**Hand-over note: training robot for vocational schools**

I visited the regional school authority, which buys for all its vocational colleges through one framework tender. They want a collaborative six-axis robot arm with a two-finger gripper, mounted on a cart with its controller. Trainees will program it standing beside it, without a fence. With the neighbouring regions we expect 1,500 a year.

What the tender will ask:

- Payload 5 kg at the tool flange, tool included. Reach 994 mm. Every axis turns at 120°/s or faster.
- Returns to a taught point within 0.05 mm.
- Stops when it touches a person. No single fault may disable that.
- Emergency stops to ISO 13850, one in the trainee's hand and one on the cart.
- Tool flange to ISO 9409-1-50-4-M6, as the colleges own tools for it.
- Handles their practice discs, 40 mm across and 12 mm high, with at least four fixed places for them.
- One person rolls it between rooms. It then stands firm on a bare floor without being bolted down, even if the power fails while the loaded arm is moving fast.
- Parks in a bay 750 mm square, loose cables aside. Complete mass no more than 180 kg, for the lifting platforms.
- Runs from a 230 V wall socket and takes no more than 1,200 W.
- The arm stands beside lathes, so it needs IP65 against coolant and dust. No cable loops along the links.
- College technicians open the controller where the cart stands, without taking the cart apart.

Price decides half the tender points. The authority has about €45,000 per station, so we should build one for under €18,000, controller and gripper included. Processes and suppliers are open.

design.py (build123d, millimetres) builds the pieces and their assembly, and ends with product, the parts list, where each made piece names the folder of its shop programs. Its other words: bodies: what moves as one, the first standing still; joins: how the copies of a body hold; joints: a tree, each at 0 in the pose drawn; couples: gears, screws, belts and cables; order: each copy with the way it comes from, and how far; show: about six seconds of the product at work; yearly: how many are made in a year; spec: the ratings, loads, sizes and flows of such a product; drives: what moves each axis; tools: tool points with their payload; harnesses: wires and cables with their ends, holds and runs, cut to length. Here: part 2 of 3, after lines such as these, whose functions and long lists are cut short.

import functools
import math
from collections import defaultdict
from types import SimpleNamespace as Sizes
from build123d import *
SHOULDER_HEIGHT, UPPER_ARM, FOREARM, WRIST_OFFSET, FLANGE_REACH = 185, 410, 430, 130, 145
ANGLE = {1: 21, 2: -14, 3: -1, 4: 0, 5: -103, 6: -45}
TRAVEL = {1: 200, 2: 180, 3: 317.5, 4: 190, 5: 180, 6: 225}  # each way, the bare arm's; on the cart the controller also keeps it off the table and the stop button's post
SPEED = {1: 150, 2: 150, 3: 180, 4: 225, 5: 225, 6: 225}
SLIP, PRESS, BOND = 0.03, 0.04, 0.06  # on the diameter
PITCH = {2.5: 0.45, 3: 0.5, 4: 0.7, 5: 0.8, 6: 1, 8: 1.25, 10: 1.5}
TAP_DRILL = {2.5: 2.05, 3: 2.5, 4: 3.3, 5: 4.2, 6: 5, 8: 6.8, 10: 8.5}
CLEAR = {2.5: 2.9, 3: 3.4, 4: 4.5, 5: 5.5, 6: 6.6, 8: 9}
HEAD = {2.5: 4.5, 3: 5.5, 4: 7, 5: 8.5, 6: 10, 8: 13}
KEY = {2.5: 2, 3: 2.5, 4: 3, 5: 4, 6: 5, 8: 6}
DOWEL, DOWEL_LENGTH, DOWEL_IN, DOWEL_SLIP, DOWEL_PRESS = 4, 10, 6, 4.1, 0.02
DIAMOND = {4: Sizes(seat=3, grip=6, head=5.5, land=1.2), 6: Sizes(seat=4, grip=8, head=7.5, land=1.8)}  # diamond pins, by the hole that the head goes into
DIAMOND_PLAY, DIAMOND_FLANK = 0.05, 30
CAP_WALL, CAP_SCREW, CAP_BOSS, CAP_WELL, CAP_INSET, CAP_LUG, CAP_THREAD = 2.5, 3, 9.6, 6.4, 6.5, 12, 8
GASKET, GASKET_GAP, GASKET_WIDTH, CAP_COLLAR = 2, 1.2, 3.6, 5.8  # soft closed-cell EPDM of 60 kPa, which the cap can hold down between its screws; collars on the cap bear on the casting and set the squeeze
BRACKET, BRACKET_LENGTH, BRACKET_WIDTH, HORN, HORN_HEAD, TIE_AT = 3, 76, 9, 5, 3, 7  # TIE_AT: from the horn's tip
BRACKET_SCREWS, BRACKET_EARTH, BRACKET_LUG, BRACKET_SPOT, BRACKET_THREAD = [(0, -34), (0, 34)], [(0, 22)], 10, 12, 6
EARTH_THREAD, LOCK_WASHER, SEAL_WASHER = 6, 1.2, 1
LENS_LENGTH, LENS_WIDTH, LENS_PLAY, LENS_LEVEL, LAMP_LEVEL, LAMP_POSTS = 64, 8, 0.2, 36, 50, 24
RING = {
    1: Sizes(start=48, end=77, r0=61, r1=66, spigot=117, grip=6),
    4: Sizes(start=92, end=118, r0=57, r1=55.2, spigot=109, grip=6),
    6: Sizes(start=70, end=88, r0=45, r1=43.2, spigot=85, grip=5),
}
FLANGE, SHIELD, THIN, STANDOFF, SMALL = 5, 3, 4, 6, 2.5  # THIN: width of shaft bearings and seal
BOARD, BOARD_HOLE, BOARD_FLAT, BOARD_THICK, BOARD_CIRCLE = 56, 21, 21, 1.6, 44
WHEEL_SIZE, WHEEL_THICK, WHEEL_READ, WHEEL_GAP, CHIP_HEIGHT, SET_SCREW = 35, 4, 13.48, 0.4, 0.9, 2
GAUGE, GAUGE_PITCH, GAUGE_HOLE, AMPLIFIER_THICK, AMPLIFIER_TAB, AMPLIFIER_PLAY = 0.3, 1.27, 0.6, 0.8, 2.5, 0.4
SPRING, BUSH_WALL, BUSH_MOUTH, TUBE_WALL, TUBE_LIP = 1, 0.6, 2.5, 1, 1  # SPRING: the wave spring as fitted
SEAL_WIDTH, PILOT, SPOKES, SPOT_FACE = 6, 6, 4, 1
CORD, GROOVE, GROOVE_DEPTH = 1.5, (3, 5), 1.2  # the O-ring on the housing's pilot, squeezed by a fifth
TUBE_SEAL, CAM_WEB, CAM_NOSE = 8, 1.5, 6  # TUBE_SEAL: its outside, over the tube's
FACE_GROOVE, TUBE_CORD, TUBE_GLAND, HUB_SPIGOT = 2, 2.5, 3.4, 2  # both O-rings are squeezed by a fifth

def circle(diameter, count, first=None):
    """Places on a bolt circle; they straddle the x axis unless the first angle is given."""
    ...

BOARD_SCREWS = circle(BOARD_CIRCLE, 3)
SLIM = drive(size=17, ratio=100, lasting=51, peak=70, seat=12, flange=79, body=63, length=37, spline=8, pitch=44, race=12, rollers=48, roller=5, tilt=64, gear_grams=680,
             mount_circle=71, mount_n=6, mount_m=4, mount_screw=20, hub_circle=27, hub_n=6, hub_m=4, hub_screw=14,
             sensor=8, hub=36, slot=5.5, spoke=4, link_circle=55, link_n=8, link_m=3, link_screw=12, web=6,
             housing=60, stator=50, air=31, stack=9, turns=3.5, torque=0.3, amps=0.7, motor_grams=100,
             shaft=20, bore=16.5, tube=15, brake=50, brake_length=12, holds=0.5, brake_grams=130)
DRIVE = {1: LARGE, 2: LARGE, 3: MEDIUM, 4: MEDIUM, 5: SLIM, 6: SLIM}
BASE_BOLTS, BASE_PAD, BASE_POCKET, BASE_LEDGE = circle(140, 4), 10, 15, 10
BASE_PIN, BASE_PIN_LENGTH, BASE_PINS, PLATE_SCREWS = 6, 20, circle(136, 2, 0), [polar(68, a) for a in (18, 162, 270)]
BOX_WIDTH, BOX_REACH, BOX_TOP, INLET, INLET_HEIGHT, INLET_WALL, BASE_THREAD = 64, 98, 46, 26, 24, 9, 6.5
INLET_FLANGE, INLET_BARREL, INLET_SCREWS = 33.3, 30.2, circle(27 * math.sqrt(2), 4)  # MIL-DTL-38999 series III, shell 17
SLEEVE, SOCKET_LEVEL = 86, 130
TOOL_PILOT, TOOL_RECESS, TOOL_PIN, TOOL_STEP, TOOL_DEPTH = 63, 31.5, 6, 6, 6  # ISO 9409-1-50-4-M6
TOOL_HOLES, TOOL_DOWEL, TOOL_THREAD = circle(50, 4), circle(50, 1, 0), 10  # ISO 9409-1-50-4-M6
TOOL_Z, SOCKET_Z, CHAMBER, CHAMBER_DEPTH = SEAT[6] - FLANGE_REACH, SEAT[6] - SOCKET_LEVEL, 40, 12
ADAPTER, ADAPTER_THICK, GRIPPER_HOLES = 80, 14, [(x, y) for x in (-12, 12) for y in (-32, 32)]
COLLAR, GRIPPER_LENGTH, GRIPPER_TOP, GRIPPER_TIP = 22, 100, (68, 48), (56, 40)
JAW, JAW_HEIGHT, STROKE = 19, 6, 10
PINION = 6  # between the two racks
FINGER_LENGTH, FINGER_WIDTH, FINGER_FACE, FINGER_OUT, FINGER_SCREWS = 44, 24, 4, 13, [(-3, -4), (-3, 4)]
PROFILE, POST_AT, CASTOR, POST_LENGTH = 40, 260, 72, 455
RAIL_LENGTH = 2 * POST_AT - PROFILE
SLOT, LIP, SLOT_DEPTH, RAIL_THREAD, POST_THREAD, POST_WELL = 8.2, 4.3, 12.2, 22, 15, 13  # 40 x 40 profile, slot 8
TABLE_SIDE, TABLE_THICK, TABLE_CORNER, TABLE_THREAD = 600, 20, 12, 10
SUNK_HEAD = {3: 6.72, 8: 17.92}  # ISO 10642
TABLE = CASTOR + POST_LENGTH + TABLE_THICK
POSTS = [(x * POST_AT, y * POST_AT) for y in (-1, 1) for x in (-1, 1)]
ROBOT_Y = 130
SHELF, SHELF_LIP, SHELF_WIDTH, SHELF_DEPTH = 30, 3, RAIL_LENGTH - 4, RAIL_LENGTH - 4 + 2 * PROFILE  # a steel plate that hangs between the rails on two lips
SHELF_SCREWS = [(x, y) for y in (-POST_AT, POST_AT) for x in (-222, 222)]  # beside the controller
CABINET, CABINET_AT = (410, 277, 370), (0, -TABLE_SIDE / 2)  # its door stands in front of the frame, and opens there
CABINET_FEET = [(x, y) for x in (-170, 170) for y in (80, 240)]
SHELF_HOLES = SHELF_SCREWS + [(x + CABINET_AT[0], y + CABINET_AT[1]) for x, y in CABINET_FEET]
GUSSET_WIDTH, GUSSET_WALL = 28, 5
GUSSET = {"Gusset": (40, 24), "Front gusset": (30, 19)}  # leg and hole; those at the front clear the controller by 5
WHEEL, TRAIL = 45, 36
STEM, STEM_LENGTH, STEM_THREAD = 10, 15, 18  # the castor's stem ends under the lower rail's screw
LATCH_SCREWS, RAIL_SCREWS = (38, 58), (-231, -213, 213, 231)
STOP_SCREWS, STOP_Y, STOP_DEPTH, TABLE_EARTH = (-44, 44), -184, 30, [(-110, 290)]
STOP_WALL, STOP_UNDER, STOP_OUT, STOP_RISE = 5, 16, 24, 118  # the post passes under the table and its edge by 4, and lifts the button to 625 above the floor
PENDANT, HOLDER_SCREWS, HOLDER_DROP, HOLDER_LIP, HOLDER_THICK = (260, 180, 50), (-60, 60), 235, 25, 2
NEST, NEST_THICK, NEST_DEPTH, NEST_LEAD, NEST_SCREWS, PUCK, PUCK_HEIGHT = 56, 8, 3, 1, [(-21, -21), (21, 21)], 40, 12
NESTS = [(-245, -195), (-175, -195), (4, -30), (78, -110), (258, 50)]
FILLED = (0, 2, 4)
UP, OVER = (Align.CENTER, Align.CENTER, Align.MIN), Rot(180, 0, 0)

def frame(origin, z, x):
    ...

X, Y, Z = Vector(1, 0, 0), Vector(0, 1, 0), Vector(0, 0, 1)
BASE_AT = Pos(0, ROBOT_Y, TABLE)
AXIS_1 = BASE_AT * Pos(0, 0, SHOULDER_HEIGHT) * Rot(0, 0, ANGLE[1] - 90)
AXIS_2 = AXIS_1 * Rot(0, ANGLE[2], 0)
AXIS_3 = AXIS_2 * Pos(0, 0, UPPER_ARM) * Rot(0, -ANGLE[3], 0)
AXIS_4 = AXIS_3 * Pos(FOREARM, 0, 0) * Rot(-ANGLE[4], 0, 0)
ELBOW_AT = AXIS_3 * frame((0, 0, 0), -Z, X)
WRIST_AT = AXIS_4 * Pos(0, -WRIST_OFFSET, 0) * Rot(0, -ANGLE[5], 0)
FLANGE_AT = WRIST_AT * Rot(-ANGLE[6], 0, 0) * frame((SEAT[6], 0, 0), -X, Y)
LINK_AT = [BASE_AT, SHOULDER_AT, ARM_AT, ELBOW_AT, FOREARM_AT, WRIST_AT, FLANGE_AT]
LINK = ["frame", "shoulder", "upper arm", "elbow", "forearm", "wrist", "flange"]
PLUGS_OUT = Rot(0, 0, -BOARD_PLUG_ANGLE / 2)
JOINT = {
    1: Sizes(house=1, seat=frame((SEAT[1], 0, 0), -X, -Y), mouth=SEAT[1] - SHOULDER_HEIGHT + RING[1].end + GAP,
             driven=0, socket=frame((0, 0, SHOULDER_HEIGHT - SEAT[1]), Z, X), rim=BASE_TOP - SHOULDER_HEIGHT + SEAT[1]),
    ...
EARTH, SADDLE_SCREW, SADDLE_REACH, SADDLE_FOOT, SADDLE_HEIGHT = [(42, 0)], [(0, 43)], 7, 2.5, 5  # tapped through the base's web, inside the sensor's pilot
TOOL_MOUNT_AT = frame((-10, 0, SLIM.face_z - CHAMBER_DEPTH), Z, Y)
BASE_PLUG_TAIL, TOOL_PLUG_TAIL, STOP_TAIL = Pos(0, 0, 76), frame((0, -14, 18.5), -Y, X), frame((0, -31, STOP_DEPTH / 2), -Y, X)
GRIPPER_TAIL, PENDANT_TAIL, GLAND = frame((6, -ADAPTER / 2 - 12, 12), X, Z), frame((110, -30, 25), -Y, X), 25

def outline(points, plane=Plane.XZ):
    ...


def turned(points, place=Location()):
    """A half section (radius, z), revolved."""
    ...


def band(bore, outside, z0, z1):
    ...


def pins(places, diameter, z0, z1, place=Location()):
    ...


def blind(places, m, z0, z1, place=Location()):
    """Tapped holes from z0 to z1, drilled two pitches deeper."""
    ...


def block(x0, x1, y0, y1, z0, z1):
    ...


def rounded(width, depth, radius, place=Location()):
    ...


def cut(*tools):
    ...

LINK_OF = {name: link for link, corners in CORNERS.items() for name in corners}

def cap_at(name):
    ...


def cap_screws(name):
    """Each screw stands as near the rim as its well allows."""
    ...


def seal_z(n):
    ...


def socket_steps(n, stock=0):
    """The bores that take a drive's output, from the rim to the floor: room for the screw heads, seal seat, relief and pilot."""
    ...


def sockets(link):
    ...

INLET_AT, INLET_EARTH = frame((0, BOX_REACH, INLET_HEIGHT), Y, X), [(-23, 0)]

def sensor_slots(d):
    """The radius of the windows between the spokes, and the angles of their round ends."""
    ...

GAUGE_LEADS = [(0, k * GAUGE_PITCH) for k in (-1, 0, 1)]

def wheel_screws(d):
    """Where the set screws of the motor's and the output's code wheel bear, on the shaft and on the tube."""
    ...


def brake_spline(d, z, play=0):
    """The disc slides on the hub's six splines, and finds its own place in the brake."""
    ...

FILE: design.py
def make_brake_hub(d):
    with BuildPart() as hub:
        revolve(outline(band(d.shaft - 1, d.shaft + 2.4, d.rear_z + THIN / 2, d.brake_z)), Axis.Z)
        extrude(brake_spline(d, d.brake_z), 8)
        cut(*pins([(0, 0)], d.shaft - 1, d.brake_z, d.back_z))
    return hub.part


def make_brake_disc(d):
    with BuildPart() as disc:
        revolve(outline(band(d.shaft, d.brake - 12, d.brake_z + 1.5, d.brake_z + 3.5)), Axis.Z)
        extrude(brake_spline(d, d.brake_z, 0.1), 8, mode=Mode.SUBTRACT)
    return disc.part


def make_strain_gauge():
    with BuildPart() as gauge:
        Box(4.4, 3.6, GAUGE, align=UP)
        add(pins(GAUGE_LEADS, 0.4, GAUGE, GAUGE + AMPLIFIER_THICK + 0.3))
    return gauge.part


def make_standoff():
    with BuildPart() as standoff:
        with BuildSketch():
            RegularPolygon(2.25, 6, major_radius=False)
        extrude(amount=STANDOFF)
        add(pins([(0, 0)], SMALL, -4, 0))
        cut(*pins([(0, 0)], SMALL, 1, STANDOFF))
    return standoff.part


def make_screw(m, length):
    with BuildPart() as screw:
        revolve(outline([(0, -length), (m / 2, -length, min(0.12 * m, 0.6)), (m / 2, 0), (HEAD[m] / 2, 0), (HEAD[m] / 2, m, m / 10), (0, m)]), Axis.Z)
        with BuildSketch(Plane.XY.offset(m)):
            RegularPolygon(KEY[m] / 2, 6, major_radius=False)
        extrude(amount=-0.55 * m, mode=Mode.SUBTRACT)
    return screw.part


def keyed(section, key, top, depth):
    with BuildPart() as screw:
        revolve(section, Axis.Z)
        with BuildSketch(Plane.XY.offset(top)):
            RegularPolygon(key / 2, 6, major_radius=False)
        extrude(amount=-depth, mode=Mode.SUBTRACT)
    return screw.part


def make_sunk_screw(m, length, key):
    head = SUNK_HEAD[m] / 2
    return keyed(outline([(0, -length), (m / 2, -length, m / 10), (m / 2, m / 2 - head), (head, 0), (0, 0)]), key, 0, 0.44 * m)


def make_button_screw(length):
    """ISO 7380, M6."""
    shank = Wire.make_polygon([(r, 0, z) for r, z in ((2.1, 3.3), (0, 3.3), (0, -length), (2.4, -length), (3, 0.6 - length), (3, 0), (5.25, 0), (5.25, 0.5))], close=False)
    return keyed(Face(Wire([*shank.edges(), Edge.make_three_point_arc((5.25, 0, 0.5), (3.9, 0, 2.2), (2.1, 0, 3.3))])), 4, 3.3, 2.1)


def make_set_screw():
    return keyed(outline([(0, -3), (SET_SCREW / 2, -3, 0.24), (SET_SCREW / 2, 0), (0, 0)]), 0.9, 0, 1.2)


def make_dowel(diameter, length):
    with BuildPart() as dowel:
        revolve(outline([(0, 0), (diameter / 2, 0, diameter / 10), (diameter / 2, length, diameter / 10), (0, length)]), Axis.Z)
    return dowel.part


def make_diamond_pin(diameter):
    """A round shank to press in, and a head that is relieved to two lands on the y axis."""
    p = DIAMOND[diameter]
    r, shank, lead, slope = (diameter - DIAMOND_PLAY) / 2, (p.seat + DOWEL_PRESS) / 2, diameter / 10, math.tan(math.radians(DIAMOND_FLANK))
    tip = math.sqrt(r ** 2 - (p.land / 2) ** 2) + p.land / 2 / slope
    with BuildPart() as pin:
        revolve(outline([(0, 0), (r, 0), (r, p.head, lead), (0, p.head)]), Axis.Z)
        extrude(outline([(tip * slope, 0), (0, tip), (-tip * slope, 0), (0, -tip)], Plane.XY), p.head, dir=Z, mode=Mode.INTERSECT)
        revolve(outline([(0, -p.grip), (shank, -p.grip, lead), (shank, 0), (0, 0)]), Axis.Z)
    return pin.part


# ================================================================ Tool flange and gripper
SOCKETS_AT = [frame((0, side * (SLEEVE / 2 - 1), SOCKET_Z), Y * side, -Z) for side in (1, -1)]


def flange_profile():
    floor, rim = SLIM.face_z, JOINT[6].rim
    return [(0, TOOL_Z + TOOL_DEPTH), (TOOL_RECESS / 2, TOOL_Z + TOOL_DEPTH), (TOOL_RECESS / 2, TOOL_Z, 0.5), ((TOOL_PILOT - SLIP) / 2, TOOL_Z, 0.3), ((TOOL_PILOT - SLIP) / 2, TOOL_Z + TOOL_STEP),
            (SLEEVE / 2, TOOL_Z + TOOL_STEP, 2), (SLEEVE / 2, rim, 0.5), *socket_steps(6), (SLIM.window / 2, floor), (SLIM.window / 2, floor - 5),
            (CHAMBER / 2, floor - 5), (CHAMBER / 2, floor - CHAMBER_DEPTH), (0, floor - CHAMBER_DEPTH)]


def make_tool_flange():
    d = SLIM
    with BuildPart() as flange:
        revolve(outline(flange_profile()), Axis.Z)
        cut(*pins(d.link_holes, CLEAR[d.link_m], TOOL_Z, d.face_z), *pins(d.link_dowel, DOWEL_SLIP, d.face_z, d.face_z - 5))
        cut(*pins(d.link_holes, 6, TOOL_Z, d.face_z - d.web), *blind(TOOL_HOLES, 6, TOOL_Z, TOOL_Z + TOOL_THREAD), *pins(TOOL_DOWEL, TOOL_PIN, TOOL_Z, TOOL_Z + 8))
        for place in SOCKETS_AT:
            cut(*pins([(0, 0)], 12, 0, 2, place), *pins([(0, 0)], 8, 0, -7, place))
            cut(*pins([(0, 0)], 7, 0, -24, place))
    return flange.part


def make_tool_socket():
    with BuildPart() as socket:
        revolve(outline([(0, -5), (4, -5), (4, 0), (5.5, 0), (5.5, 3.5, 0.5), (4, 3.5), (4, 12, 0.4), (2.8, 12), (2.8, 6), (0, 6)]), Axis.Z)
    return socket.part


def make_socket_cover():
    with BuildPart() as cover:
        revolve(outline([(4, 5), (5, 5), (5, 13, 0.5), (0, 13), (0, 12), (4, 12)]), Axis.Z)
    return cover.part


def make_tool_plug():
    with BuildPart() as plug:
        revolve(outline([(4, 5), (5.5, 5), (5.5, 13), (4.8, 13), (4.8, 24, 1.5), (0, 24), (0, 12), (4, 12)]), Axis.Z)
        add(pins([(0, 0)], 7.5, 0, -14, TOOL_PLUG_TAIL))
    return plug.part


def adapter_profile():
    spigot = (TOOL_RECESS - SLIP) / 2
    return [(10, -4, 0.5), (spigot, -4, 0.5), (spigot, 0), (ADAPTER / 2, 0, 0.8), (ADAPTER / 2, ADAPTER_THICK, 0.8), (10, ADAPTER_THICK, 0.5)]


def make_gripper_adapter():
    with BuildPart() as adapter:
        revolve(outline(adapter_profile()), Axis.Z)
        cut(*pins(TOOL_HOLES, CLEAR[6], 0, ADAPTER_THICK), *pins(TOOL_DOWEL, DIAMOND[TOOL_PIN].seat, 0, ADAPTER_THICK), *pins(GRIPPER_HOLES, 4, 0, ADAPTER_THICK))
        cut(*pins(TOOL_HOLES, 11, ADAPTER_THICK - 6.5, ADAPTER_THICK))
    return adapter.part


def gripper_case(grow=0):
    return Solid.make_loft([rounded(w + grow, d + grow, 7, Pos(0, 0, z)).outer_wire() for (w, d), z in ((GRIPPER_TOP, COLLAR), (GRIPPER_TIP, GRIPPER_LENGTH))])


def gripper_window():
    low, high = COLLAR + 4, GRIPPER_LENGTH - 9
    return Solid.extrude(outline([(-25, low, 3), (25, low, 3), (20, high, 3), (-20, high, 3)]), Y * 40) - gripper_case(-3)


def pinion_profile(play=0):
    r, shaft = PINION / 2 + play, 2 + play
    return [(0, -24 - play), (r, -24 - play), (r, play - 22), (shaft, play - 22), (shaft, -13), (r, -13), (r, -9.2), (0, -9.2)]


def make_gripper_pinion():
    with BuildPart() as pinion:
        revolve(outline(pinion_profile()), Axis.Z)
    return pinion.part


def make_gripper_body():
    with BuildPart() as body:
        revolve(outline([(0, -3), (10 - SLIP / 2, -3, 0.5), (10 - SLIP / 2, 0), (ADAPTER / 2, 0, 0.8), (ADAPTER / 2, 6), (ADAPTER / 2 - 1, 6), (ADAPTER / 2 - 1, 10),
                         (ADAPTER / 2, 10), (ADAPTER / 2, COLLAR, 1), (0, COLLAR)]), Axis.Z)
        add(gripper_case())
        extrude(rounded(9, 20, 4, GRIPPER_TAIL * Pos(0, -5.5)), -12)
        cut(gripper_window(), Rot(0, 0, 180) * gripper_window())
        cut(*pins(GRIPPER_HOLES, CLEAR[4], 0, 6), *pins(GRIPPER_HOLES, 7.6, 6, COLLAR))
        cut(block(-JAW - 8, JAW + 8, -10.05, 10.05, GRIPPER_LENGTH - 9.05, GRIPPER_LENGTH - 3.95), block(-JAW - 8, JAW + 8, -8.05, 8.05, GRIPPER_LENGTH - 4, GRIPPER_LENGTH))
        cut(block(-JAW - 1, JAW + 1, -7.1, 7.1, GRIPPER_LENGTH - 13.1, GRIPPER_LENGTH - 9), turned(pinion_profile(0.04), Pos(0, 0, GRIPPER_LENGTH)))
        add(block(8 + STROKE - JAW, JAW - STROKE - 8, -11, 11, GRIPPER_LENGTH - 8, GRIPPER_LENGTH))
    return body.part


def make_gripper_cover():
    with BuildPart() as cover:
        add(gripper_window())
        add(gripper_case(1), mode=Mode.INTERSECT)
    return cover.part


def make_gripper_jaw():
    with BuildPart() as jaw:
        add([block(-8, 8, -10, 10, -9, -4), block(-8, 8, -8, 8, -4, JAW_HEIGHT), block(-JAW - 8, 0, PINION / 2 + 0.1, 7, -13, -9)])
        cut(*pins(FINGER_SCREWS, 3, JAW_HEIGHT, JAW_HEIGHT - 8))
    return jaw.part


def finger_profile():
    return [(-8, 0, 0.5), (8.1, 0), (8.1, -3, 0.5), (FINGER_OUT, -3, 0.5), (FINGER_OUT, 18), (9, FINGER_LENGTH, 1), (FINGER_FACE, FINGER_LENGTH, 1), (FINGER_FACE, 6, 1), (-8, 6, 0.5)]


def make_finger():
    with BuildPart() as finger:
        extrude(outline(finger_profile()), FINGER_WIDTH / 2, both=True)
        cut(*pins(FINGER_SCREWS, CLEAR[3], 0, 6))
    return finger.part


# ================================================================ Cart
def profile_section():
    """The outline of the slotted profile, and its four corner voids."""
    h, s = PROFILE / 2, SLOT / 2
    slot = [(s, h), (s, h - LIP), (10, h - LIP), (10, 12.5), (5.3, h - SLOT_DEPTH)]
    side = [(h, h - 2), (h - 0.6, h - 0.6), (h - 2, h), *slot, *((-x, y) for x, y in slot[::-1])]  # two facets for each corner's radius
    void = [(12, 12), (18, 12), (18, 18), (12, 18)]
    turns = [(1, 0), (0, 1), (-1, 0), (0, -1)]
    return [(x * c - y * n, x * n + y * c) for c, n in turns for x, y in side], [[(x * c - y * n, x * n + y * c) for x, y in void] for c, n in turns]


def profile_bar(length, thread):
    edge, voids = profile_section()
    with BuildPart() as bar:
        with BuildSketch():
            Polygon(*edge, align=None)
            for void in voids:
                Polygon(*void, align=None, mode=Mode.SUBTRACT)
            Circle(TAP_DRILL[8] / 2, mode=Mode.SUBTRACT)
        extrude(amount=length)
        if thread:
            cut(*pins([(0, 0)], 8, 0, thread), *pins([(0, 0)], 8, length - thread, length))
    return bar.part


RAIL_LEVELS = (PROFILE / 2, POST_LENGTH - PROFILE / 2)


def make_post():
    with BuildPart() as post:
        add(profile_bar(POST_LENGTH, 0))
        cut(*pins([(0, 0)], 8, POST_LENGTH - POST_THREAD, POST_LENGTH), *blind([(0, 0)], STEM, 0, STEM_THREAD))
        for z in RAIL_LEVELS:
            with Locations(frame((PROFILE / 2, 0, z), X, Y)):
                CounterBoreHole(CLEAR[8] / 2, 7, POST_WELL)
    return post.part


def make_cross_rail():
    return profile_bar(RAIL_LENGTH, RAIL_THREAD)


def make_side_rail():
    return profile_bar(RAIL_LENGTH, 0)


TABLE_BOLTS, TABLE_PINS = ([(x, y + ROBOT_Y) for x, y in holes] for holes in (BASE_BOLTS, BASE_PINS))
TABLE_NESTS = [(x + u, y + v) for x, y in NESTS for u, v in NEST_SCREWS]


def make_table():
    with BuildPart() as table:
        extrude(rounded(TABLE_SIDE, TABLE_SIDE, TABLE_CORNER), -TABLE_THICK)
        with Locations(POSTS):
            CounterSinkHole(CLEAR[8] / 2, SUNK_HEAD[8] / 2, counter_sink_angle=90)
        cut(*pins(TABLE_BOLTS, 8, 0, -TABLE_THICK), *pins(TABLE_PINS, BASE_PIN - DOWEL_PRESS, 0, -TABLE_THICK))
        cut(*blind(TABLE_NESTS, 4, 0, -TABLE_THREAD), *blind(TABLE_EARTH, 4, -TABLE_THICK, TABLE_THREAD - TABLE_THICK))
    return table.part


def make_shelf():
    with BuildPart() as shelf:
        extrude(rounded(SHELF_WIDTH, SHELF_DEPTH, 4), SHELF)
        with GridLocations(0, SHELF_DEPTH, 1, 2):
            Box(SHELF_WIDTH, SHELF_DEPTH - SHELF_WIDTH, SHELF - SHELF_LIP, align=UP, mode=Mode.SUBTRACT)
        cut(*pins(SHELF_HOLES, CLEAR[6], 0, SHELF))
    return shelf.part


def make_nest():
    with BuildPart() as nest:
        extrude(rounded(NEST, NEST, 5), NEST_THICK)
        cut(*pins([(0, 0)], PUCK + 0.5, NEST_THICK - NEST_DEPTH, NEST_THICK))
        chamfer(nest.edges().filter_by(GeomType.CIRCLE).group_by(Axis.Z)[-1].sort_by(SortBy.RADIUS)[-1], NEST_LEAD)
        with Locations((0, 0, NEST_THICK)), Locations(NEST_SCREWS):
            CounterBoreHole(CLEAR[4] / 2, 4, 4)
    return nest.part


def make_workpiece():
    with BuildPart() as puck:
        revolve(outline([(0, 0), (PUCK / 2, 0, 1), (PUCK / 2, PUCK_HEIGHT, 1), (0, PUCK_HEIGHT)]), Axis.Z)
    return puck.part


def make_gusset(name):
    (g, hole), t = GUSSET[name], GUSSET_WALL
    with BuildPart() as gusset:
        extrude(outline([(0, 0), (g, 0), (g, t), (t, g), (0, g)]), GUSSET_WIDTH / 2, both=True)
        cut(block(t, g, 3 - GUSSET_WIDTH / 2, GUSSET_WIDTH / 2 - 3, t, g))
        cut(*pins([(hole, 0)], CLEAR[6], 0, t), *pins([(hole, 0)], CLEAR[6], 0, t, frame((0, 0, 0), X, Z)))
    return gusset.part


def make_slot_nut():
    with BuildPart() as nut:
        add([block(-8, 8, -6.5, 6.5, -LIP - 5, -LIP), block(-8, 8, -3.9, 3.9, -LIP, -1)])
        Hole(3)
    return nut.part


def make_castor_plate():
    with BuildPart() as plate:
        revolve(outline([(0, CASTOR - 9), (23, CASTOR - 9), (23, CASTOR, 1.5), (STEM / 2, CASTOR), (STEM / 2, CASTOR + STEM_LENGTH, 0.6), (0, CASTOR + STEM_LENGTH)]), Axis.Z)
    return plate.part


WHEEL_AT = frame((0, TRAIL, WHEEL / 2 + 2), X, Y)  # parked: the foot holds the wheel 2 off the floor


def make_castor_body():
    with BuildPart() as body:
        extrude(rounded(56, 76, 20, Pos(0, 11, 11)), CASTOR - 20, taper=3)
        cut(block(-11, 11, TRAIL - WHEEL / 2 - 1, 70, 0, WHEEL + 5), block(-21, 21, -40, -8, 32, 50), *pins([(0, -5)], 37, 34, 48))
        add(pins([(0, 0)], 8, -12, 12, WHEEL_AT))
    return body.part


def make_castor_wheel():
    with BuildPart() as wheel:
        revolve(outline([(4.05, -10.8), (WHEEL / 2, -10.8, 2), (WHEEL / 2, 10.8, 2), (4.05, 10.8)]), Axis.Z)
    return wheel.part


def make_castor_dial():
    with BuildPart() as dial:
        Cylinder(18, 14, align=UP)
        cut(*pins(circle(38, 12), 6, 0, 14))
    return dial.part


def make_castor_foot():
    with BuildPart() as foot:
        revolve(outline([(0, 0), (17, 0, 1), (17, 7), (12, 11), (0, 11)]), Axis.Z)
    return foot.part


def make_latch():
    """x runs up the post, z away from it."""
    with BuildPart() as latch:
        add(block(2, 68, -13, 13, 0, 5))
        for y in (-10, 12):
            extrude(outline([(4, 5), (66, 5), (66, 14), (82, 22), (82, 30), (50, 27), (4, 16)], Plane.XZ.offset(-y)), 2, dir=-Y)
        add([block(6, 26, -10, 10, 5, 15), block(74, 82, -10, 10, 22, 29)])
        cut(*pins([(x, 0) for x in LATCH_SCREWS], CLEAR[6], 0, 5))
    return latch.part


def make_latch_grip():
    with BuildPart() as grip:
        extrude(outline([(82, -15, 3), (104, -15), (124, -8, 3), (124, 8, 3), (104, 15), (82, 15, 3)], Plane.XY.offset(19)), 14, dir=Z)
        chamfer(grip.edges().group_by(Axis.Z)[-1], 1.5)
    return grip.part


# The controller's front, in its own frame: x to the right, y up.
DOOR, DOOR_THICK, DOOR_GAP = frame((0, 0, 0), -Y, X), 18, 2
HINGE, HINGE_LENGTH, HINGE_LEVELS = 8, 40, (50, 280)  # on the door's left edge
VENTS, FAN, MAIN_SWITCH, DOOR_LOCK = [(-60, 62), (-60, 304)], (-60, 180), (132, 280), (168, 172)
REAR = frame((0, CABINET[1], 0), Y, -X)
ARM_OUTLET, STOP_INLET, MAINS_INLET, PENDANT_INLET, CABINET_EARTHS = (-140, 70), (-170, 250), (150, 60), (20, 60), [(130, 320), (160, 320)]


def make_controller():
    width, depth, height = CABINET
    with BuildPart() as cabinet:
        add(block(-width / 2, width / 2, 0, depth, 0, height))
        fillet(cabinet.edges().filter_by(Axis.Y), 3)
        cut(block(-width, width, DOOR_THICK, DOOR_THICK + DOOR_GAP, -1, height + 1) - block(3 - width / 2, width / 2 - 3, 0, depth, 3, height - 3))
        for z in HINGE_LEVELS:
            add(pins([(-width / 2 - 1, DOOR_THICK + DOOR_GAP / 2)], HINGE, z, z + HINGE_LENGTH))
        extrude(rounded(88, 88, 18, DOOR * Pos(*FAN)), 5)
        cut(*(turned(band(d, d + 8, -2, 5), DOOR * Pos(*FAN)) for d in range(22, 74, 12)))
        add([DOOR * Pos(*FAN) * Rot(0, 0, a) * block(-42, 42, -1.5, 1.5, -2, 5) for a in (45, 135)])
        add([*pins([ARM_OUTLET], 30, 0, GLAND, REAR), *pins([STOP_INLET, MAINS_INLET, PENDANT_INLET], 18, 0, GLAND, REAR)])
        cut(*pins(CABINET_FEET, 6, 0, 14), *pins(CABINET_EARTHS, 4, 0, -EARTH_THREAD, REAR))
    return cabinet.part


def make_vent_panel():
    with BuildPart() as panel:
        extrude(rounded(170, 58, 3), 4)
        with Locations((0, 0, 4)), GridLocations(54, 9, 3, 5):
            Box(46, 3, 5, mode=Mode.SUBTRACT)
    return panel.part


def make_knob(diameter, height):
    """The main switch and the door lock."""
    with BuildPart() as knob:
        revolve(outline([(0, 0), (diameter / 2, 0), (diameter / 2, height / 2, 1.5), (0, height / 2)]), Axis.Z)
        extrude(rounded(diameter / 4, diameter - 5, 2), height)
    return knob.part


def make_stop_post():
    """A strip bent out under the table and up past its edge, with y up and z away from the rail."""
    t, under, out, top = STOP_WALL, STOP_UNDER, STOP_OUT, STOP_RISE + 19
    bends = {(under - t, t): t, (under, out): t, (under, 0): 2 * t, (under - t, out + t): 2 * t}
    section = [(-18, 0), (under, 0), (under, out), (top, out), (top, out + t), (under - t, out + t), (under - t, t), (-18, t)]
    with BuildPart() as post:
        extrude(outline(section, Plane.YZ), 52, both=True)
        for at, radius in bends.items():
            fillet([e for e in post.edges().filter_by(Axis.X) if math.dist(((e @ 0).Y, (e @ 0).Z), at) < 0.01], radius)
        fillet(post.edges().filter_by(Axis.Z).group_by(Axis.Y)[-1], 5)
        cut(*pins([(x, 0) for x in STOP_SCREWS], CLEAR[6], 0, t), *pins([(x, STOP_RISE) for x in STOP_SCREWS], 6, out, out + t))
    return post.part


def make_stop_box():
    with BuildPart() as box:
        extrude(rounded(104, 38, 5), 5)
        extrude(rounded(68, 38, 5), STOP_DEPTH)
        add(pins([(0, 0)], 14, 0, -31, STOP_TAIL))
        cut(*pins([(x, 0) for x in STOP_SCREWS], CLEAR[6], 0, 5))
    return box.part


def make_stop_button():
    with BuildPart() as button:
        revolve(outline([(0, 0), (10, 0), (10, 12), (17, 12), (17, 22, 3), (0, 23)]), Axis.Z)
    return button.part


def make_pendant():
    """It stands on its lower edge, with z out of its screen and the enabling switch in its side."""
    width, height, depth = PENDANT
    with BuildPart() as pendant:
        extrude(rounded(width, height, 20, Pos(0, height / 2)), depth)
        fillet(pendant.edges().group_by(Axis.Z)[-1], 5)
        extrude(rounded(190, 124, 4, Pos(-20, height / 2 + 6, depth)), -2, mode=Mode.SUBTRACT)
        extrude(rounded(70, 20, 8, frame((-width / 2, height / 2, depth / 2), -X, Y)), 6)
        add(pins([(0, 0)], 16, 0, -36, PENDANT_TAIL))
    return pendant.part

def make_pendant_holder():
    """It hangs from its screws, with y up and z away from the rail."""
    t, floor, front = HOLDER_THICK, -HOLDER_DROP, HOLDER_THICK + PENDANT[2] + 1
    section = [(15, 0), (15, t), (floor, t), (floor, front), (floor + HOLDER_LIP, front), (floor + HOLDER_LIP, front + t), (floor - t, front + t, 1), (floor - t, 0, 1)]
    with BuildPart() as holder:
        extrude(outline(section, Plane.YZ), 80, both=True)
        cut(*pins([(x, 0) for x in HOLDER_SCREWS], CLEAR[6], 0, t))
    return holder.part


def make_base_socket():
    with BuildPart() as socket:
        extrude(rounded(INLET_FLANGE, INLET_FLANGE, 3), 2.5)
        revolve(outline([(0, -10), (INLET / 2 - 0.2, -10), (INLET / 2 - 0.2, 1), (INLET_BARREL / 2, 1), (INLET_BARREL / 2, 20), (0, 20)]), Axis.Z)
        cut(*pins(INLET_SCREWS, CLEAR[3], 0, 2.5))
    return socket.part


def make_base_plug():
    with BuildPart() as plug:
        tail = BASE_PLUG_TAIL.position.Z
        revolve(outline([(INLET_BARREL / 2, 7), (17.8, 7), (17.8, 23), (14, 23), (14, 50), (11, 56), (11, tail, 2), (0, tail), (0, 20), (INLET_BARREL / 2, 20)]), Axis.Z)
    return plug.part


def make_tie_mount():
    with BuildPart() as mount:
        add([block(-6.25, 6.25, -6.25, 6.25, 0, 1), block(-2.5, 2.5, -3.5, 3.5, 1, 3.5)])
        cut(block(-2.5, 2.5, -1.7, 1.7, 1, 2.4))
    return mount.part


def make_tie_saddle():
    with BuildPart() as saddle:
        extrude(rounded(8, SADDLE_REACH + 8, 2, Pos(0, SADDLE_REACH / 2)), SADDLE_FOOT)
        extrude(rounded(8, 8, 2, Pos(0, SADDLE_REACH)), SADDLE_HEIGHT)
        cut(block(-4, 4, SADDLE_REACH - 2, SADDLE_REACH + 2, 1.5, 3), *pins([(0, 0)], CLEAR[3], 0, SADDLE_FOOT))
    return saddle.part


# ================================================================ What the product is made of, where it goes and in what order
PIECES, PLACES, BODIES, JOINS = {}, defaultdict(list), defaultdict(list, frame=[]), []
WHITE, GREEN, DARK, NAVY = "#f4f3ee", "#3fa81c", "#2c2c30", "#1c2547"
ALUMINIUM, CAST, BLACK_ANODISED = "aluminium 6061-T6", "aluminium A356", "#141416 anodised aluminium"
CASTINGS = {"Base": DARK, "Shoulder": WHITE, "Upper arm": WHITE, "Elbow": WHITE, "Forearm": WHITE, "Wrist": WHITE}  # tempered to T6 before they are milled


def point(place, x=0, y=0, z=0):
    return [round(v, 4) for v in (place * Pos(x, y, z)).position]


def way(place, x=0, y=0, z=0):
    return [round(v, 7) for v in ((place * Pos(x, y, z)).position - place.position).normalized()]


def made(name, material, finish):
    PIECES[name] = {"folder": name.lower().replace(" ", "_"), "material": material, "finish": finish}
    return name


def bought(name, sold_as, finish, grams, **more):
    PIECES[name] = {"bought": sold_as, "finish": finish, "grams": round(grams, 2), **more}
    return name


def threads(places, m, z0, z1, male=False, pitch=None):
    return [{"male": male, "d": m, "pitch": pitch or PITCH[m], "from": [x, y, z0], "to": [x, y, z1]} for x, y in places]


def copy(name, place, body="frame", **joined):
    """Adds a copy; a keyword such as press or glue names what it is joined to."""
    PLACES[name].append(place)
    label = f"{name}-{len(PLACES[name])}"
    BODIES[body].append(label)
    JOINS.extend([label, other, how] for how, other in joined.items())
    return label


def put(what, place=None, side=1, travel=60):
    """A step of the order: it comes along the z axis of place, from that side."""
    step = {"put": [what] if isinstance(what, str) else list(what)}
    return step if place is None else {**step, "from": way(place, z=side), "travel": travel}


def group(name, steps, *arrival):
    return [{"group": name, "steps": steps}, put("@" + name, *arrival)]


def screws(m, length, place, holes, z, side=1, body="frame", travel=60):
    """The step that drives cap screws whose heads bear at level z, from that side."""
    name = f"Screw M{m}x{length}"
    PIECES[name] = {"bought": f"ISO4762 M{m}x{length}"}
    return put([copy(name, place * Pos(x, y, z) * Rot(90 - 90 * side, 0, 0), body) for x, y in holes], place, side, travel)


def dowel(place, body, into, diameter=DOWEL, length=DOWEL_LENGTH):
    name = f"Dowel {diameter}x{length}"
    PIECES[name] = {"bought": f"ISO2338 {diameter}x{length}"}
    return copy(name, place, body, press=into)


def diamond_pin(face, body, into, diameter=DOWEL):
    """It clocks a piece that a close spigot centres. It is pressed in to its shoulder, with its lands along the bolt circle, so it bears only against turning."""
    p = DIAMOND[diameter]
    sold_as = f"hardened diamond locating pin, shank {p.seat} s6 x {p.grip}, head {diameter - DIAMOND_PLAY:g} x {p.head}"
    name = bought(f"Diamond pin {diameter}", sold_as, "steel", 0.00785 * make_diamond_pin(diameter).volume, material="steel")
    return copy(name, face, body, press=into)


def earthed(stud, body="frame"):
    """The lock washer and screw on an earth lug."""
    washer = bought("Earth lock washer", "serrated lock washer 4.3 x 8", "zinc steel", 0.2, material="spring steel")
    return [put(copy(washer, stud, body), stud), screws(4, 6, stud, [(0, 0)], LOCK_WASHER, 1, body)]


JOINTS, COUPLES, DRIVES = [], [], []
ORIGIN = Location()


def build_cart():
    black, silver = "#17181a paint", "zinc steel"
    post, cross, side = (made(name, "aluminium 6063-T6", BLACK_ANODISED) for name in ("Post", "Cross rail", "Side rail"))
    nut = bought("Slot nut", "slot nut 8 M6", silver, 9, material="steel", threads=threads([(0, 0)], 6, -LIP - 5, -1))
    bars, braces, later = {}, [], []

    def bar(name, place):
        label = copy(name, place)
        bars[label] = (place, [])
        return label

    def fasten(label, face, length=16, thick=5):
        """A nut in a bar's slot under the face, and the step for its screw."""
        bars[label][1].append(copy(nut, face))
        return screws(6, length, face, [(0, 0)], thick)

    def loaded(label, *arrival):
        place, nuts = bars[label]
        return group(label.lower(), [put(label), put(nuts, place, 1, RAIL_LENGTH + 20)], *arrival)

    def brace(upright, rail, corner, along, rise, name="Gusset"):
        leg, hole = GUSSET[name]
        gusset = bought(name, f"die-cast angle bracket {leg} x {leg} for slot 8", "aluminium", 0.9 * leg, material="aluminium")
        braces.append({"put": [copy(gusset, frame(corner, rise, along))], "from": list(along + rise), "travel": 40})
        braces.append(fasten(rail, frame(corner + along * hole, rise, along)))
        braces.append(fasten(upright, frame(corner + rise * hole, along, rise)))

    low, high = (CASTOR + z for z in RAIL_LEVELS)
    half, inner = PROFILE / 2, RAIL_LENGTH / 2
    posts = {(x, y): bar(post, Pos(x, y, CASTOR) * Rot(0, 0, 180 * (x < 0))) for x, y in POSTS}
    crosses = {(y, z): bar(cross, frame((-inner, y, z), X, Y)) for y in (-POST_AT, POST_AT) for z in (low, high)}
    sides = {(x, z): bar(side, frame((x, -inner, z), Y, X)) for x in (-POST_AT, POST_AT) for z in (low, high)}
    for (x, y), upright in posts.items():
        sx, sy = x / POST_AT, y / POST_AT
        brace(upright, crosses[y, high], Vector(sx * inner, y, high - half), X * -sx, -Z, "Front gusset" if y < 0 else "Gusset")
        brace(upright, sides[x, high], Vector(x, sy * inner, high - half), Y * -sy, -Z)
        brace(upright, sides[x, low], Vector(x, sy * inner, low + half), Y * -sy, Z)

    for x in (-POST_AT, POST_AT):
        face, unit = frame((x, -POST_AT - half, CASTOR), -Y, Z), "toggle latch with grip, for the transport hood"
        later.append(put([copy(bought("Latch", unit, silver, 130, material="steel"), face), copy(bought("Latch grip", unit, "#b3202a plastic", 15, material="PVC"), face)], face))
        later.extend(fasten(posts[x, -POST_AT], face * Pos(u, 0)) for u in LATCH_SCREWS)
    later.append(put(copy(bought("Pendant holder", "wall holder for a teach pendant", black, 280, material="aluminium"), HOLDER_AT), HOLDER_AT))
    later.extend(fasten(crosses[POST_AT, high], HOLDER_AT * Pos(u, 0), 12, HOLDER_THICK) for u in HOLDER_SCREWS)
    PIECES["Rail screw"] = {"bought": "ISO7380 M6x10"}
    for face in (frame((x, -POST_AT - half, low), -Y, X) for x in RAIL_SCREWS):
        bars[crosses[-POST_AT, low]][1].append(copy(nut, face))
        later.append(put(copy("Rail screw", face), face))

    unit = f"heavy-duty levelling castor {WHEEL} mm with M{STEM} stem, 150 kg"
    for k, (x, y) in enumerate(POSTS, 1):
        at, swivel, wheel = Pos(x, y), f"castor {k}", f"wheel {k}"
        later.append(put([copy(bought("Castor plate", unit, silver, 110, material="steel", threads=threads([(0, 0)], STEM, CASTOR, CASTOR + STEM_LENGTH, True)), at),
                          copy(bought("Castor body", unit, "#e9e6d8 paint", 170, material="aluminium"), at, swivel),
                          copy(bought("Castor dial", unit, "#a8201c plastic", 15, material="PA6"), at * Pos(0, -5, 34), swivel),
                          copy(bought("Castor foot", unit, "black rubber", 35, material="rubber NBR"), at, swivel),
                          copy(bought("Castor wheel", unit, "black plastic", 30, material="PA6"), at * WHEEL_AT, wheel)], ORIGIN, -1, 20))
        JOINTS.append({"name": swivel, "type": "hinge", "on": "frame", "moves": swivel, "at": [x, y, CASTOR - 9], "axis": [0, 0, 1]})
        JOINTS.append({"name": wheel, "type": "hinge", "on": swivel, "moves": wheel, "at": point(at * WHEEL_AT), "axis": [1, 0, 0]})

    shelf, top = Pos(0, 0, low + half), Pos(0, 0, TABLE)
    plate = copy(made("Shelf", "mild steel S235", "blackened steel"), shelf * Pos(0, 0, SHELF_LIP - SHELF))  # zinc-plated and passivated black
    later.append({"put": [plate], "path": [[0, 0, SHELF], [0, -600, 0]]})
    later.extend(fasten(crosses[y, low], shelf * Pos(x, y), 12, SHELF_LIP) for x, y in SHELF_SCREWS)
    later += braces
    PIECES["Table screw"] = {"bought": "ISO10642 M8x30"}
    table = copy(made("Table", "mild steel S235", black), top)
    located = [dowel(top * Pos(x, y, -BASE_PIN_LENGTH / 2), "frame", table, BASE_PIN, BASE_PIN_LENGTH) for x, y in TABLE_PINS]
    later += [*group("table", [put(table), put(located, top)], top), put([copy("Table screw", top * Pos(x, y)) for x, y in POSTS], top)]
    # The stop button's post follows the table, which so comes down freely
    later.append(put(copy(made("Stop post", "mild steel S235", black), STOP_POST_AT), STOP_POST_AT))
    later.extend(fasten(sides[POST_AT, high], STOP_POST_AT * Pos(u, 0)) for u in STOP_SCREWS)
    unit = "emergency stop button in a box, two break contacts 24 V 2 A"
    later.append(put([copy(bought("Stop box", unit, "#e8c010 plastic", 110, material="PC"), STOP_AT), copy(bought("Stop button", unit, "#c0201e plastic", 20, material="PC"), STOP_AT * Pos(0, 0, STOP_DEPTH))], STOP_AT))
    later.append(screws(6, 12, STOP_AT, [(u, 0) for u in STOP_SCREWS], 5))
    # The controller slides into the finished frame from the front, and is served there through its door.
    unit, door = "robot controller 100-240 V 1200 W with six-axis amplifier, six brake outputs, stop circuit, breaker and fan", CABINET_PLACE * DOOR
    cabinet = [copy(bought("Controller", unit, "#343a37 paint", 19700, material="steel", threads=threads(CABINET_FEET, 6, 0, 14)), CABINET_PLACE),
               *(copy(bought("Vent panel", unit, "#62665f paint", 100, material="steel"), door * Pos(*at)) for at in VENTS),
               copy(bought("Main switch", unit, "#4a1d1d plastic", 60, material="PA6"), door * Pos(*MAIN_SWITCH)),
               copy(bought("Door lock", unit, "chrome", 16, material="zinc"), door * Pos(*DOOR_LOCK))]
    PIECES["Controller"]["threads"] += [{"male": False, "d": 4, "pitch": PITCH[4], "from": point(REAR, *at), "to": point(REAR, *at, -EARTH_THREAD)} for at in CABINET_EARTHS]
    later += [put(cabinet, door, 1, 300), screws(6, 40, CABINET_PLACE, CABINET_FEET, -SHELF, -1)]
    unit = "teach pendant with emergency stop, three-position enabling switch and its cable"
    pendant = [copy(bought("Pendant", unit, f"{DARK} plastic", 1400, material="PC-ABS"), PENDANT_AT, rests="Pendant holder-1"),
               copy(bought("Pendant button", unit, "#c0201e plastic", 20, material="PC"), PENDANT_AT * Pos(104, 150, PENDANT[2]))]
    later.append({"put": pendant, "path": [[0, 0, HOLDER_LIP + 3], [0, 120, 0]]})
    nests = [copy(made("Nest", ALUMINIUM, BLACK_ANODISED), top * Pos(x, y)) for x, y in NESTS]
    later += [put(nests, top), screws(4, 12, top, TABLE_NESTS, NEST_THICK - 4)]
    puck = bought("Workpiece", "practice disc 40 x 12", "white plastic", 21, material="acetal (POM)", prop=True)
    later.append(put([copy(puck, top * Pos(*NESTS[k], NEST_THICK - NEST_DEPTH), rests=nests[k]) for k in FILLED], top))

    steps = []
    for y in (-POST_AT, POST_AT):
        across = frame((0, y, 0), X, Z)
        end = [*loaded(posts[-POST_AT, y]), *loaded(crosses[y, low], across), *loaded(crosses[y, high], across), *loaded(posts[POST_AT, y], across)]
        end += [screws(8, 45, across, [(low, 0), (high, 0)], s * (POST_AT + half - POST_WELL), s) for s in (-1, 1)]
        rearward = frame((0, 0, 0), Y, X)
        steps += group("rear frame", end, rearward) if y > 0 else end + [step for label in sides.values() for step in loaded(label, rearward)]
    return steps + later


def build_drive(n):
    """One joint's cartridge, built on the bench. It notes the copies that the harness is plugged to."""
    d, j = DRIVE[n], JOINT[n]
    j.fixed, j.output = LINK_AT[j.house] * j.seat * PLUGS_OUT, LINK_AT[j.driven] * j.socket
    at, out, house, driven, spin = j.fixed, j.output, LINK[j.house], LINK[j.driven], f"J{n} rotor"
    gear = f"strain wave reducer unit size {d.size}, {d.ratio}:1, hollow, with sealed crossed roller bearing for a moment of {d.tilt} N m"
    motor = f"frameless servo motor {d.stator} x {d.stack}, 200 V {d.amps} A, {d.torque} N m"
    brake = f"spring-applied brake {d.brake} mm, 24 V 4.8 W, {0.7 * d.holds:.2f} N m at least and {d.holds} N m at most"
    ball = f"sealed ball bearing 670{d.shaft // 5} {d.shaft} x {d.bearing} x {THIN}"
    front = d.stator_z - 1 - THIN

    def own(name, material, finish, place, body, **joined):
        return copy(made(f"{name} {d.size}", material, finish), place, body, **joined)

    def buy(name, sold_as, grams, finish="steel", material="steel", **more):
        return bought(f"{name} {d.size}", sold_as, finish, grams, material=material, **more)

    def bearing(z):
        return [copy(buy("Bearing inner ring", ball, d.shaft / 9), at * Pos(0, 0, z), spin, press=shaft),
                copy(buy("Bearing outer ring", ball, d.shaft / 7), at * Pos(0, 0, z), house)]

    def o_ring(name, size, place, body):
        bore, cord = size
        return copy(buy(name, f"O-ring {bore:g} x {cord} NBR 70", 0.5, "black rubber", "rubber NBR"), place, body)

    def wheel(name, bore, body, screw):
        """A code wheel slides on and is held by a set screw, so that the drive comes apart again."""
        thread = {"male": False, "d": SET_SCREW, "pitch": 0.4, "from": point(screw), "to": point(screw, z=(WHEEL_SIZE - bore) / 2)}
        name = buy(f"{name} code wheel", f"axial magnetic code wheel, 32 and 31 pole pairs, on a steel hub, bore {bore}", 17, "blackened steel", threads=[thread])
        PIECES["Set screw"] = {"bought": "ISO4026 M2x3"}
        return [put(copy(name, at, body), at, 1, 20), put(copy("Set screw", at * screw * Pos(0, 0, 3), body), at * screw, 1, 30)]

    housing = own("Motor housing", ALUMINIUM, "aluminium", at, house)
    shield = own("End shield", ALUMINIUM, "aluminium", at, house)
    shaft = own("Motor shaft", "alloy steel 42CrMo4", "steel", at, spin)
    sensor = own("Torque sensor", "alloy steel 42CrMo4", "steel", out, driven)
    tube = own("Cable tube", "stainless steel 304", "stainless steel", out, driven, press=sensor)
    j.stator = copy(buy("Stator", motor, 0.75 * d.motor_grams, "copper"), at, house, glue=housing)
    rotor = copy(buy("Rotor", motor, 0.25 * d.motor_grams, "blackened steel"), at * Pos(0, 0, d.stack_z), spin, glue=shaft)
    seal = copy(buy("Shaft seal", f"shaft seal {d.shaft} x {d.bearing} x {THIN} NBR", 3, "black rubber", "rubber NBR"), at * Pos(0, 0, THIN - FLANGE - 2) * Rot(180, 0, 0), house, press=housing)
    pilot_ring = o_ring("O-ring", d.pilot_ring, at * Pos(0, 0, sum(GROOVE) / 2), house)
    face_ring = o_ring("Face O-ring", d.face_ring, at * Pos(0, 0, -FLANGE - GROOVE_DEPTH / 2), house)
    tube_ring = o_ring("Tube O-ring", d.tube_ring, out * Pos(0, 0, d.output_z + HUB_SPIGOT + TUBE_GLAND / 2), driven)
    spring = copy(buy("Wave spring", f"wave spring washer for a bearing of {d.bearing}, free height 2", 0.5), at * Pos(0, 0, front - SPRING), house)
    j.brake = copy(buy("Brake body", brake, 0.92 * d.brake_grams, "blackened steel", threads=threads(BOARD_SCREWS, SMALL, d.back_z, d.back_z - 6)), at, house)
    disc = copy(buy("Brake disc", brake, 0.05 * d.brake_grams), at, spin)
    hub = copy(buy("Brake hub", brake, 0.03 * d.brake_grams), at, spin, press=shaft)
    fast, slow = (wheel(*one, screw) for one, screw in zip((("Motor", d.shaft - 1, spin), ("Output", d.track, driven)), wheel_screws(d)))
    bush = buy("Tube bush", f"press-in cable bush with a round mouth, for a bore of {d.tube_bore}", 0.5, "white plastic", "PTFE")
    j.bushes = [copy(bush, place, driven, press=tube) for place in (out * Pos(0, 0, d.face_z) * OVER, out * Pos(0, 0, d.end_z))]
    standoff = bought("Standoff", "hexagon standoff M2.5 x 6, male and female", "brass", 0.9, material="brass", threads=threads([(0, 0)], SMALL, 0, -4, True) + threads([(0, 0)], SMALL, STANDOFF, 1))
    j.board = copy(made("Sensor board", "FR4", "green"), at * Pos(0, 0, d.board_z), house)
    cam = copy(buy("Wave generator", gear, 0.05 * d.gear_grams), at, spin, press=shaft)
    tube_seal = copy(buy("Tube seal", f"low-friction shaft seal {d.tube} x {d.tube_seal} x {THIN} NBR", 2, "black rubber", "rubber NBR"), at * Pos(0, 0, d.spline_z - CAM_WEB) * OVER, spin, press=cam)
    cup = copy(buy("Flexspline", gear, 0.05 * d.gear_grams), out, driven)
    ring = copy(buy("Circular spline", gear, 0.3 * d.gear_grams), at, house)
    races = [copy(buy("Roller outer ring", gear, 0.38 * d.gear_grams), at, house),
             copy(buy("Roller inner ring", gear, 0.22 * d.gear_grams, threads=threads(d.hub_holes, d.hub_m, d.output_z, d.output_z + d.race - 2)), out, driven)]
    # Each spoke has a pair of shear grids. Opposite spokes make one bridge, in which torque adds and tilt and side force cancel; each bridge is a channel of its own up to the controller.
    face, gauge = out * Pos(0, 0, d.face_z) * OVER, bought("Strain gauge", "shear strain gauge, half bridge 2 x 1000 ohm, with three leads", "#b86a1e plastic", 0.01, material="epoxy")
    gauges = [copy(gauge, face * Rot(0, 0, 360 * k / SPOKES) * Pos(sensor_slots(d)[0], 0, -GAUGE), driven, glue=sensor) for k in range(SPOKES)]
    j.amplifier, j.sensor = own("Amplifier board", "FR4", "green", face, driven, glue=sensor), sensor

    axis = way(*{1: (AXIS_1, 0, 0, 1), 2: (AXIS_2, 0, 1, 0), 3: (AXIS_3, 0, -1, 0), 4: (AXIS_4, -1, 0, 0), 5: (AXIS_4, 0, -1, 0), 6: (WRIST_AT, -1, 0, 0)}[n])
    JOINTS.append({"name": f"J{n}", "type": "hinge", "on": LINK[n - 1], "moves": LINK[n], "at": point(at, z=d.output_z + d.race / 2), "axis": axis,
                   "range": [-TRAVEL[n] - ANGLE[n], TRAVEL[n] - ANGLE[n]]})
    JOINTS.append({"name": spin, "type": "hinge", "on": house, "moves": spin, "at": point(at, z=d.stack_z), "axis": axis})
    # The cup turns against the cam; where the housing is the link that moves (J1, J3), the cam turns with the joint.
    COUPLES.append({"follows": spin, "drive": f"J{n}", "ratio": d.ratio if j.house == n else -d.ratio, "between": [cam, ring if j.house == n else cup], "unit": True})
    DRIVES.append({"joint": f"J{n}", "by": [j.stator, rotor], "rated": d.rated, "peak": d.peak, "speed": SPEED[n], "brake": True})

    pinned = [diamond_pin(out * Pos(x, y, d.output_z), driven, sensor) for x, y in d.hub_dowels]
    # Rear bearing, brake hub and cam are each pressed on with the shaft's other end on the anvil; then the reducer slides over the cam.
    # The hub's screws are of class 12.9, and its pins take shocks. The tube goes through its seal behind a greased fitting cone. A feeler sets the output wheel's gap.
    return [put(housing), put(seal, at, -1, 20), put(pilot_ring, at), put(j.stator, at), put(spring, at),
            *group(f"J{n} shaft", [put(shaft), put(rotor, at, -1), put(bearing(front), at, -1)], at, 1, 90),
            put(shield, at), screws(SMALL, 8, at, d.shield_holes, d.brake_z, 1, house), put(bearing(d.rear_z - THIN / 2), at), put(hub, at), put(cam, at, -1), put(tube_seal, at, -1, 20),
            put([j.brake, disc], at), screws(SMALL, d.brake_length + 4, at, d.brake_holes, d.back_z, 1, house),
            *group(f"J{n} reducer", [put([ring, cup, *races]), put(face_ring, at, 1, 20)], at, -1), screws(3, d.spline + 4, at, d.case_holes, d.spline_z, -1, house), *fast,
            put([copy(standoff, at * Pos(x, y, d.back_z), house) for x, y in BOARD_SCREWS], at, 1, 20),
            put(j.board, at), screws(SMALL, 5, at, BOARD_SCREWS, d.board_z + BOARD_THICK, 1, house),
            *group(f"J{n} sensor", [put(sensor), put(pinned, out, 1, 15), put(dowel(out * Pos(*d.link_dowel[0], d.face_z + DOWEL_IN - DOWEL_LENGTH), driven, sensor), out, -1, 15),
                                    put(tube, out), put(tube_ring, out, 1, 140), put(gauges, face, 1, 10), put(j.amplifier, face, 1, 10), put(j.bushes[0], face, 1, 10)], out, -1, 140),
            screws(d.hub_m, d.hub_screw, out, d.hub_holes, d.face_z, -1, driven), *slow, put(j.bushes[1], out, 1, 10)]


def build_arm():
    # Every screw in the arm but the earth screws has threadlocker, and liquid sealant lies on the base plate and under the sockets
    links = [copy(made(name, CAST, f"{colour} paint"), place, body) for (name, colour), place, body in zip(CASTINGS.items(), LINK_AT, LINK)]
    links.append(copy(made("Tool flange", ALUMINIUM, BLACK_ANODISED), FLANGE_AT, "flange"))
    cartridges = {n: build_drive(n) for n in JOINT}

    def housed(n):
        d, j = DRIVE[n], JOINT[n]
        pin = dowel(j.fixed * Pos(*d.mount_dowel[0], DOWEL_IN - DOWEL_LENGTH), LINK[j.house], links[j.house])
        return [put(pin, j.fixed, -1, 40), *group(f"J{n} drive", cartridges[n], j.fixed, -1, 110), screws(d.mount_m, d.mount_screw, j.fixed, d.mount_holes, d.spline_z, -1, LINK[j.house], 80)]

    def sealed(link):
        steps = [put(links[link])]
        for n in sockets(link):
            d, at = DRIVE[n], JOINT[n].output
            # A seal maker moulds these to order: no catalogue has the three sizes
            name = bought(f"Joint seal {d.size}", f"low-friction shaft seal {d.body} x {d.seal} x {SEAL_WIDTH} NBR", "black rubber", d.body / 7, material="rubber NBR")
            steps.append(put(copy(name, at * Pos(0, 0, seal_z(n) - SEAL_WIDTH), LINK[link], press=links[link]), at, 1, 30))
        return steps

    def bolted(n, washer=0):
        d, j = DRIVE[n], JOINT[n]
        return screws(d.link_m, d.link_screw, j.output, d.link_holes, d.face_z - d.web - washer, -1, LINK[j.driven], FOREARM if n == 4 else 120)

    def ringed(name, link, place):
        return put(copy(made(name, "PC-ABS", f"{GREEN} plastic"), place, LINK[link], glue=links[link]), place, 1, 80)

    inlet = BASE_AT * INLET_AT
    mount = bought("Tie mount", "self-adhesive cable tie mount 12.5 x 12.5", "black plastic", 0.4, material="PA6")
    foot = [*sealed(0), ringed("Base ring", 0, BASE_AT * Pos(0, 0, RING[1].start))]
    steps = [put(links[1]), *housed(1), *group("base", foot, BASE_AT, -1, 80), bolted(1),
             put(copy(bought("Tie saddle", "screw-down cable tie saddle for M3", "black plastic", 0.5, material="PA66"), SADDLE_AT), SADDLE_AT), screws(3, 8, SADDLE_AT, [(0, 0)], SADDLE_FOOT),
             *housed(2), *group("upper arm", sealed(2), JOINT[2].output, -1, 80), bolted(2),
             *group("elbow", [put(links[3]), *housed(3), *housed(4), ringed("Elbow ring", 3, ELBOW_AT * frame((RING[4].start, 0, 0), X, Y))], JOINT[3].output), bolted(3),
             *group("forearm", sealed(4), JOINT[4].output, -1), bolted(4), *housed(5),
             *group("wrist", sealed(5), JOINT[5].output, -1), bolted(5), *housed(6), ringed("Wrist ring", 5, WRIST_AT * frame((RING[6].start, 0, 0), X, Y))]
    socket = bought("Tool socket", "sealed M8 panel socket, 4 pins 30 V 3 A, with potted leads and a lock nut that sets its key", "zinc steel", 6, material="brass", threads=threads([(0, 0)], 8, 0, -5, True, 1) + threads([(0, 0)], 8, 3.5, 12, True, 1))
    sealing, well = bought("Bonded seal", "bonded seal washer for M3, 3.1 x 5.7 x 1", "zinc steel", 0.1, material="steel"), SLIM.face_z - SLIM.web - SEAL_WASHER
    flange = [*sealed(6), put(copy(mount, FLANGE_AT * TOOL_MOUNT_AT, "flange", glue=links[6]), FLANGE_AT),
              *(put(copy(socket, FLANGE_AT * at, "flange"), FLANGE_AT * at, 1, 20) for at in SOCKETS_AT)]
    steps += [*group("flange", flange, FLANGE_AT, -1), put([copy(sealing, FLANGE_AT * Pos(x, y, well), "flange") for x, y in SLIM.link_holes], FLANGE_AT, -1), bolted(6, SEAL_WASHER)]
    for name, at in BRACKETS_AT.items():
        body = LINK[LINK_OF[name]]
        BRACKETS[name] = copy(made("Long bracket" if name == "Upper" else "Harness bracket", "mild steel S235", "zinc steel"), at, body)
        under_rim = [list(Vector(way(at, *move)) * math.hypot(*move)) for move in ((0, 0, 2), (-28, 0, 0), (0, 0, 60))]
        steps += [{"put": [BRACKETS[name]], "path": under_rim} if name == "Upper" else put(BRACKETS[name], at), screws(3, 8, at, BRACKET_SCREWS, BRACKET, 1, body)]
    WIRED_AFTER.extend(steps[-1]["put"])
    # The wires are led out through the socket's hole, and their contacts are pushed into it outside the base.
    shell = "MIL-DTL-38999 size 17-35, 55 crimp contacts 400 V 5 A"  # its coupling thread has three starts, and only the plug's ring turns
    steps += [put(copy(bought("Base socket", f"sealed flange socket {shell}", "zinc steel", 40, material="aluminium", threads=threads([(0, 0)], INLET_BARREL, 6, 20, True, 2.54)), inlet), inlet),
              screws(3, 8, inlet, INLET_SCREWS, 2.5)]
    for body, stud in zip(LINK, EARTH_STUDS):
        steps += earthed(stud, body)

    for name, link in LINK_OF.items():
        at, body = LINK_AT[link] * cap_at(name), LINK[link]
        title = f"{name} arm" if link == 2 else name
        steps.append(put(copy(made(f"{title} gasket", "foam", "#b9b9b4 rubber"), at * Pos(0, 0, -(GASKET + GASKET_GAP) / 2), body), at))
        cap = copy(made(f"{title} cap", "PC-ABS V0", f"{WHITE} plastic"), at, body)
        if link == 1:
            lens = copy(made("Status lens", "PC", "#e4efe2 plastic"), at, body, glue=cap)
            lamp = copy(bought("Status lamp", "LED module red and green 24 V 0.5 W", "white plastic", 3, material="FR4"), at * Pos(0, 0, LAMP_LEVEL), body, glue=lens)
            steps += group("shoulder cap", [put(cap), put(lens, at), put(lamp, at, -1, 80)], at)
        else:
            steps.append(put(cap, at))
        steps.append(screws(CAP_SCREW, 10, at, cap_screws(name), CAP_WALL, 1, body))
    PIECES["Plate screw"] = {"bought": "ISO10642 M3x8"}
    steps += [put(copy(made("Base plate", "aluminium 5052-H32", BLACK_ANODISED), BASE_AT), BASE_AT, -1),
              put([copy("Plate screw", BASE_AT * Pos(x, y) * OVER) for x, y in PLATE_SCREWS], BASE_AT, -1)]
    plug = copy(bought("Base plug", f"straight plug {shell}", "black plastic", 90, material="aluminium", threads=threads([(0, 0)], INLET_BARREL, 7, 20, False, 2.54)), inlet)
    bolts = [{"put": [bolt], "path": [[0, 0, 25], [x, y, 0]]} for bolt, (x, y) in zip(screws(8, 20, BASE_AT, BASE_BOLTS, BASE_PAD)["put"], BASE_BOLTS)]
    return [*group("arm", steps, BASE_AT), *bolts, *(step for lead in BONDS.values() for stud in lead for step in earthed(stud)), put(plug, inlet)]
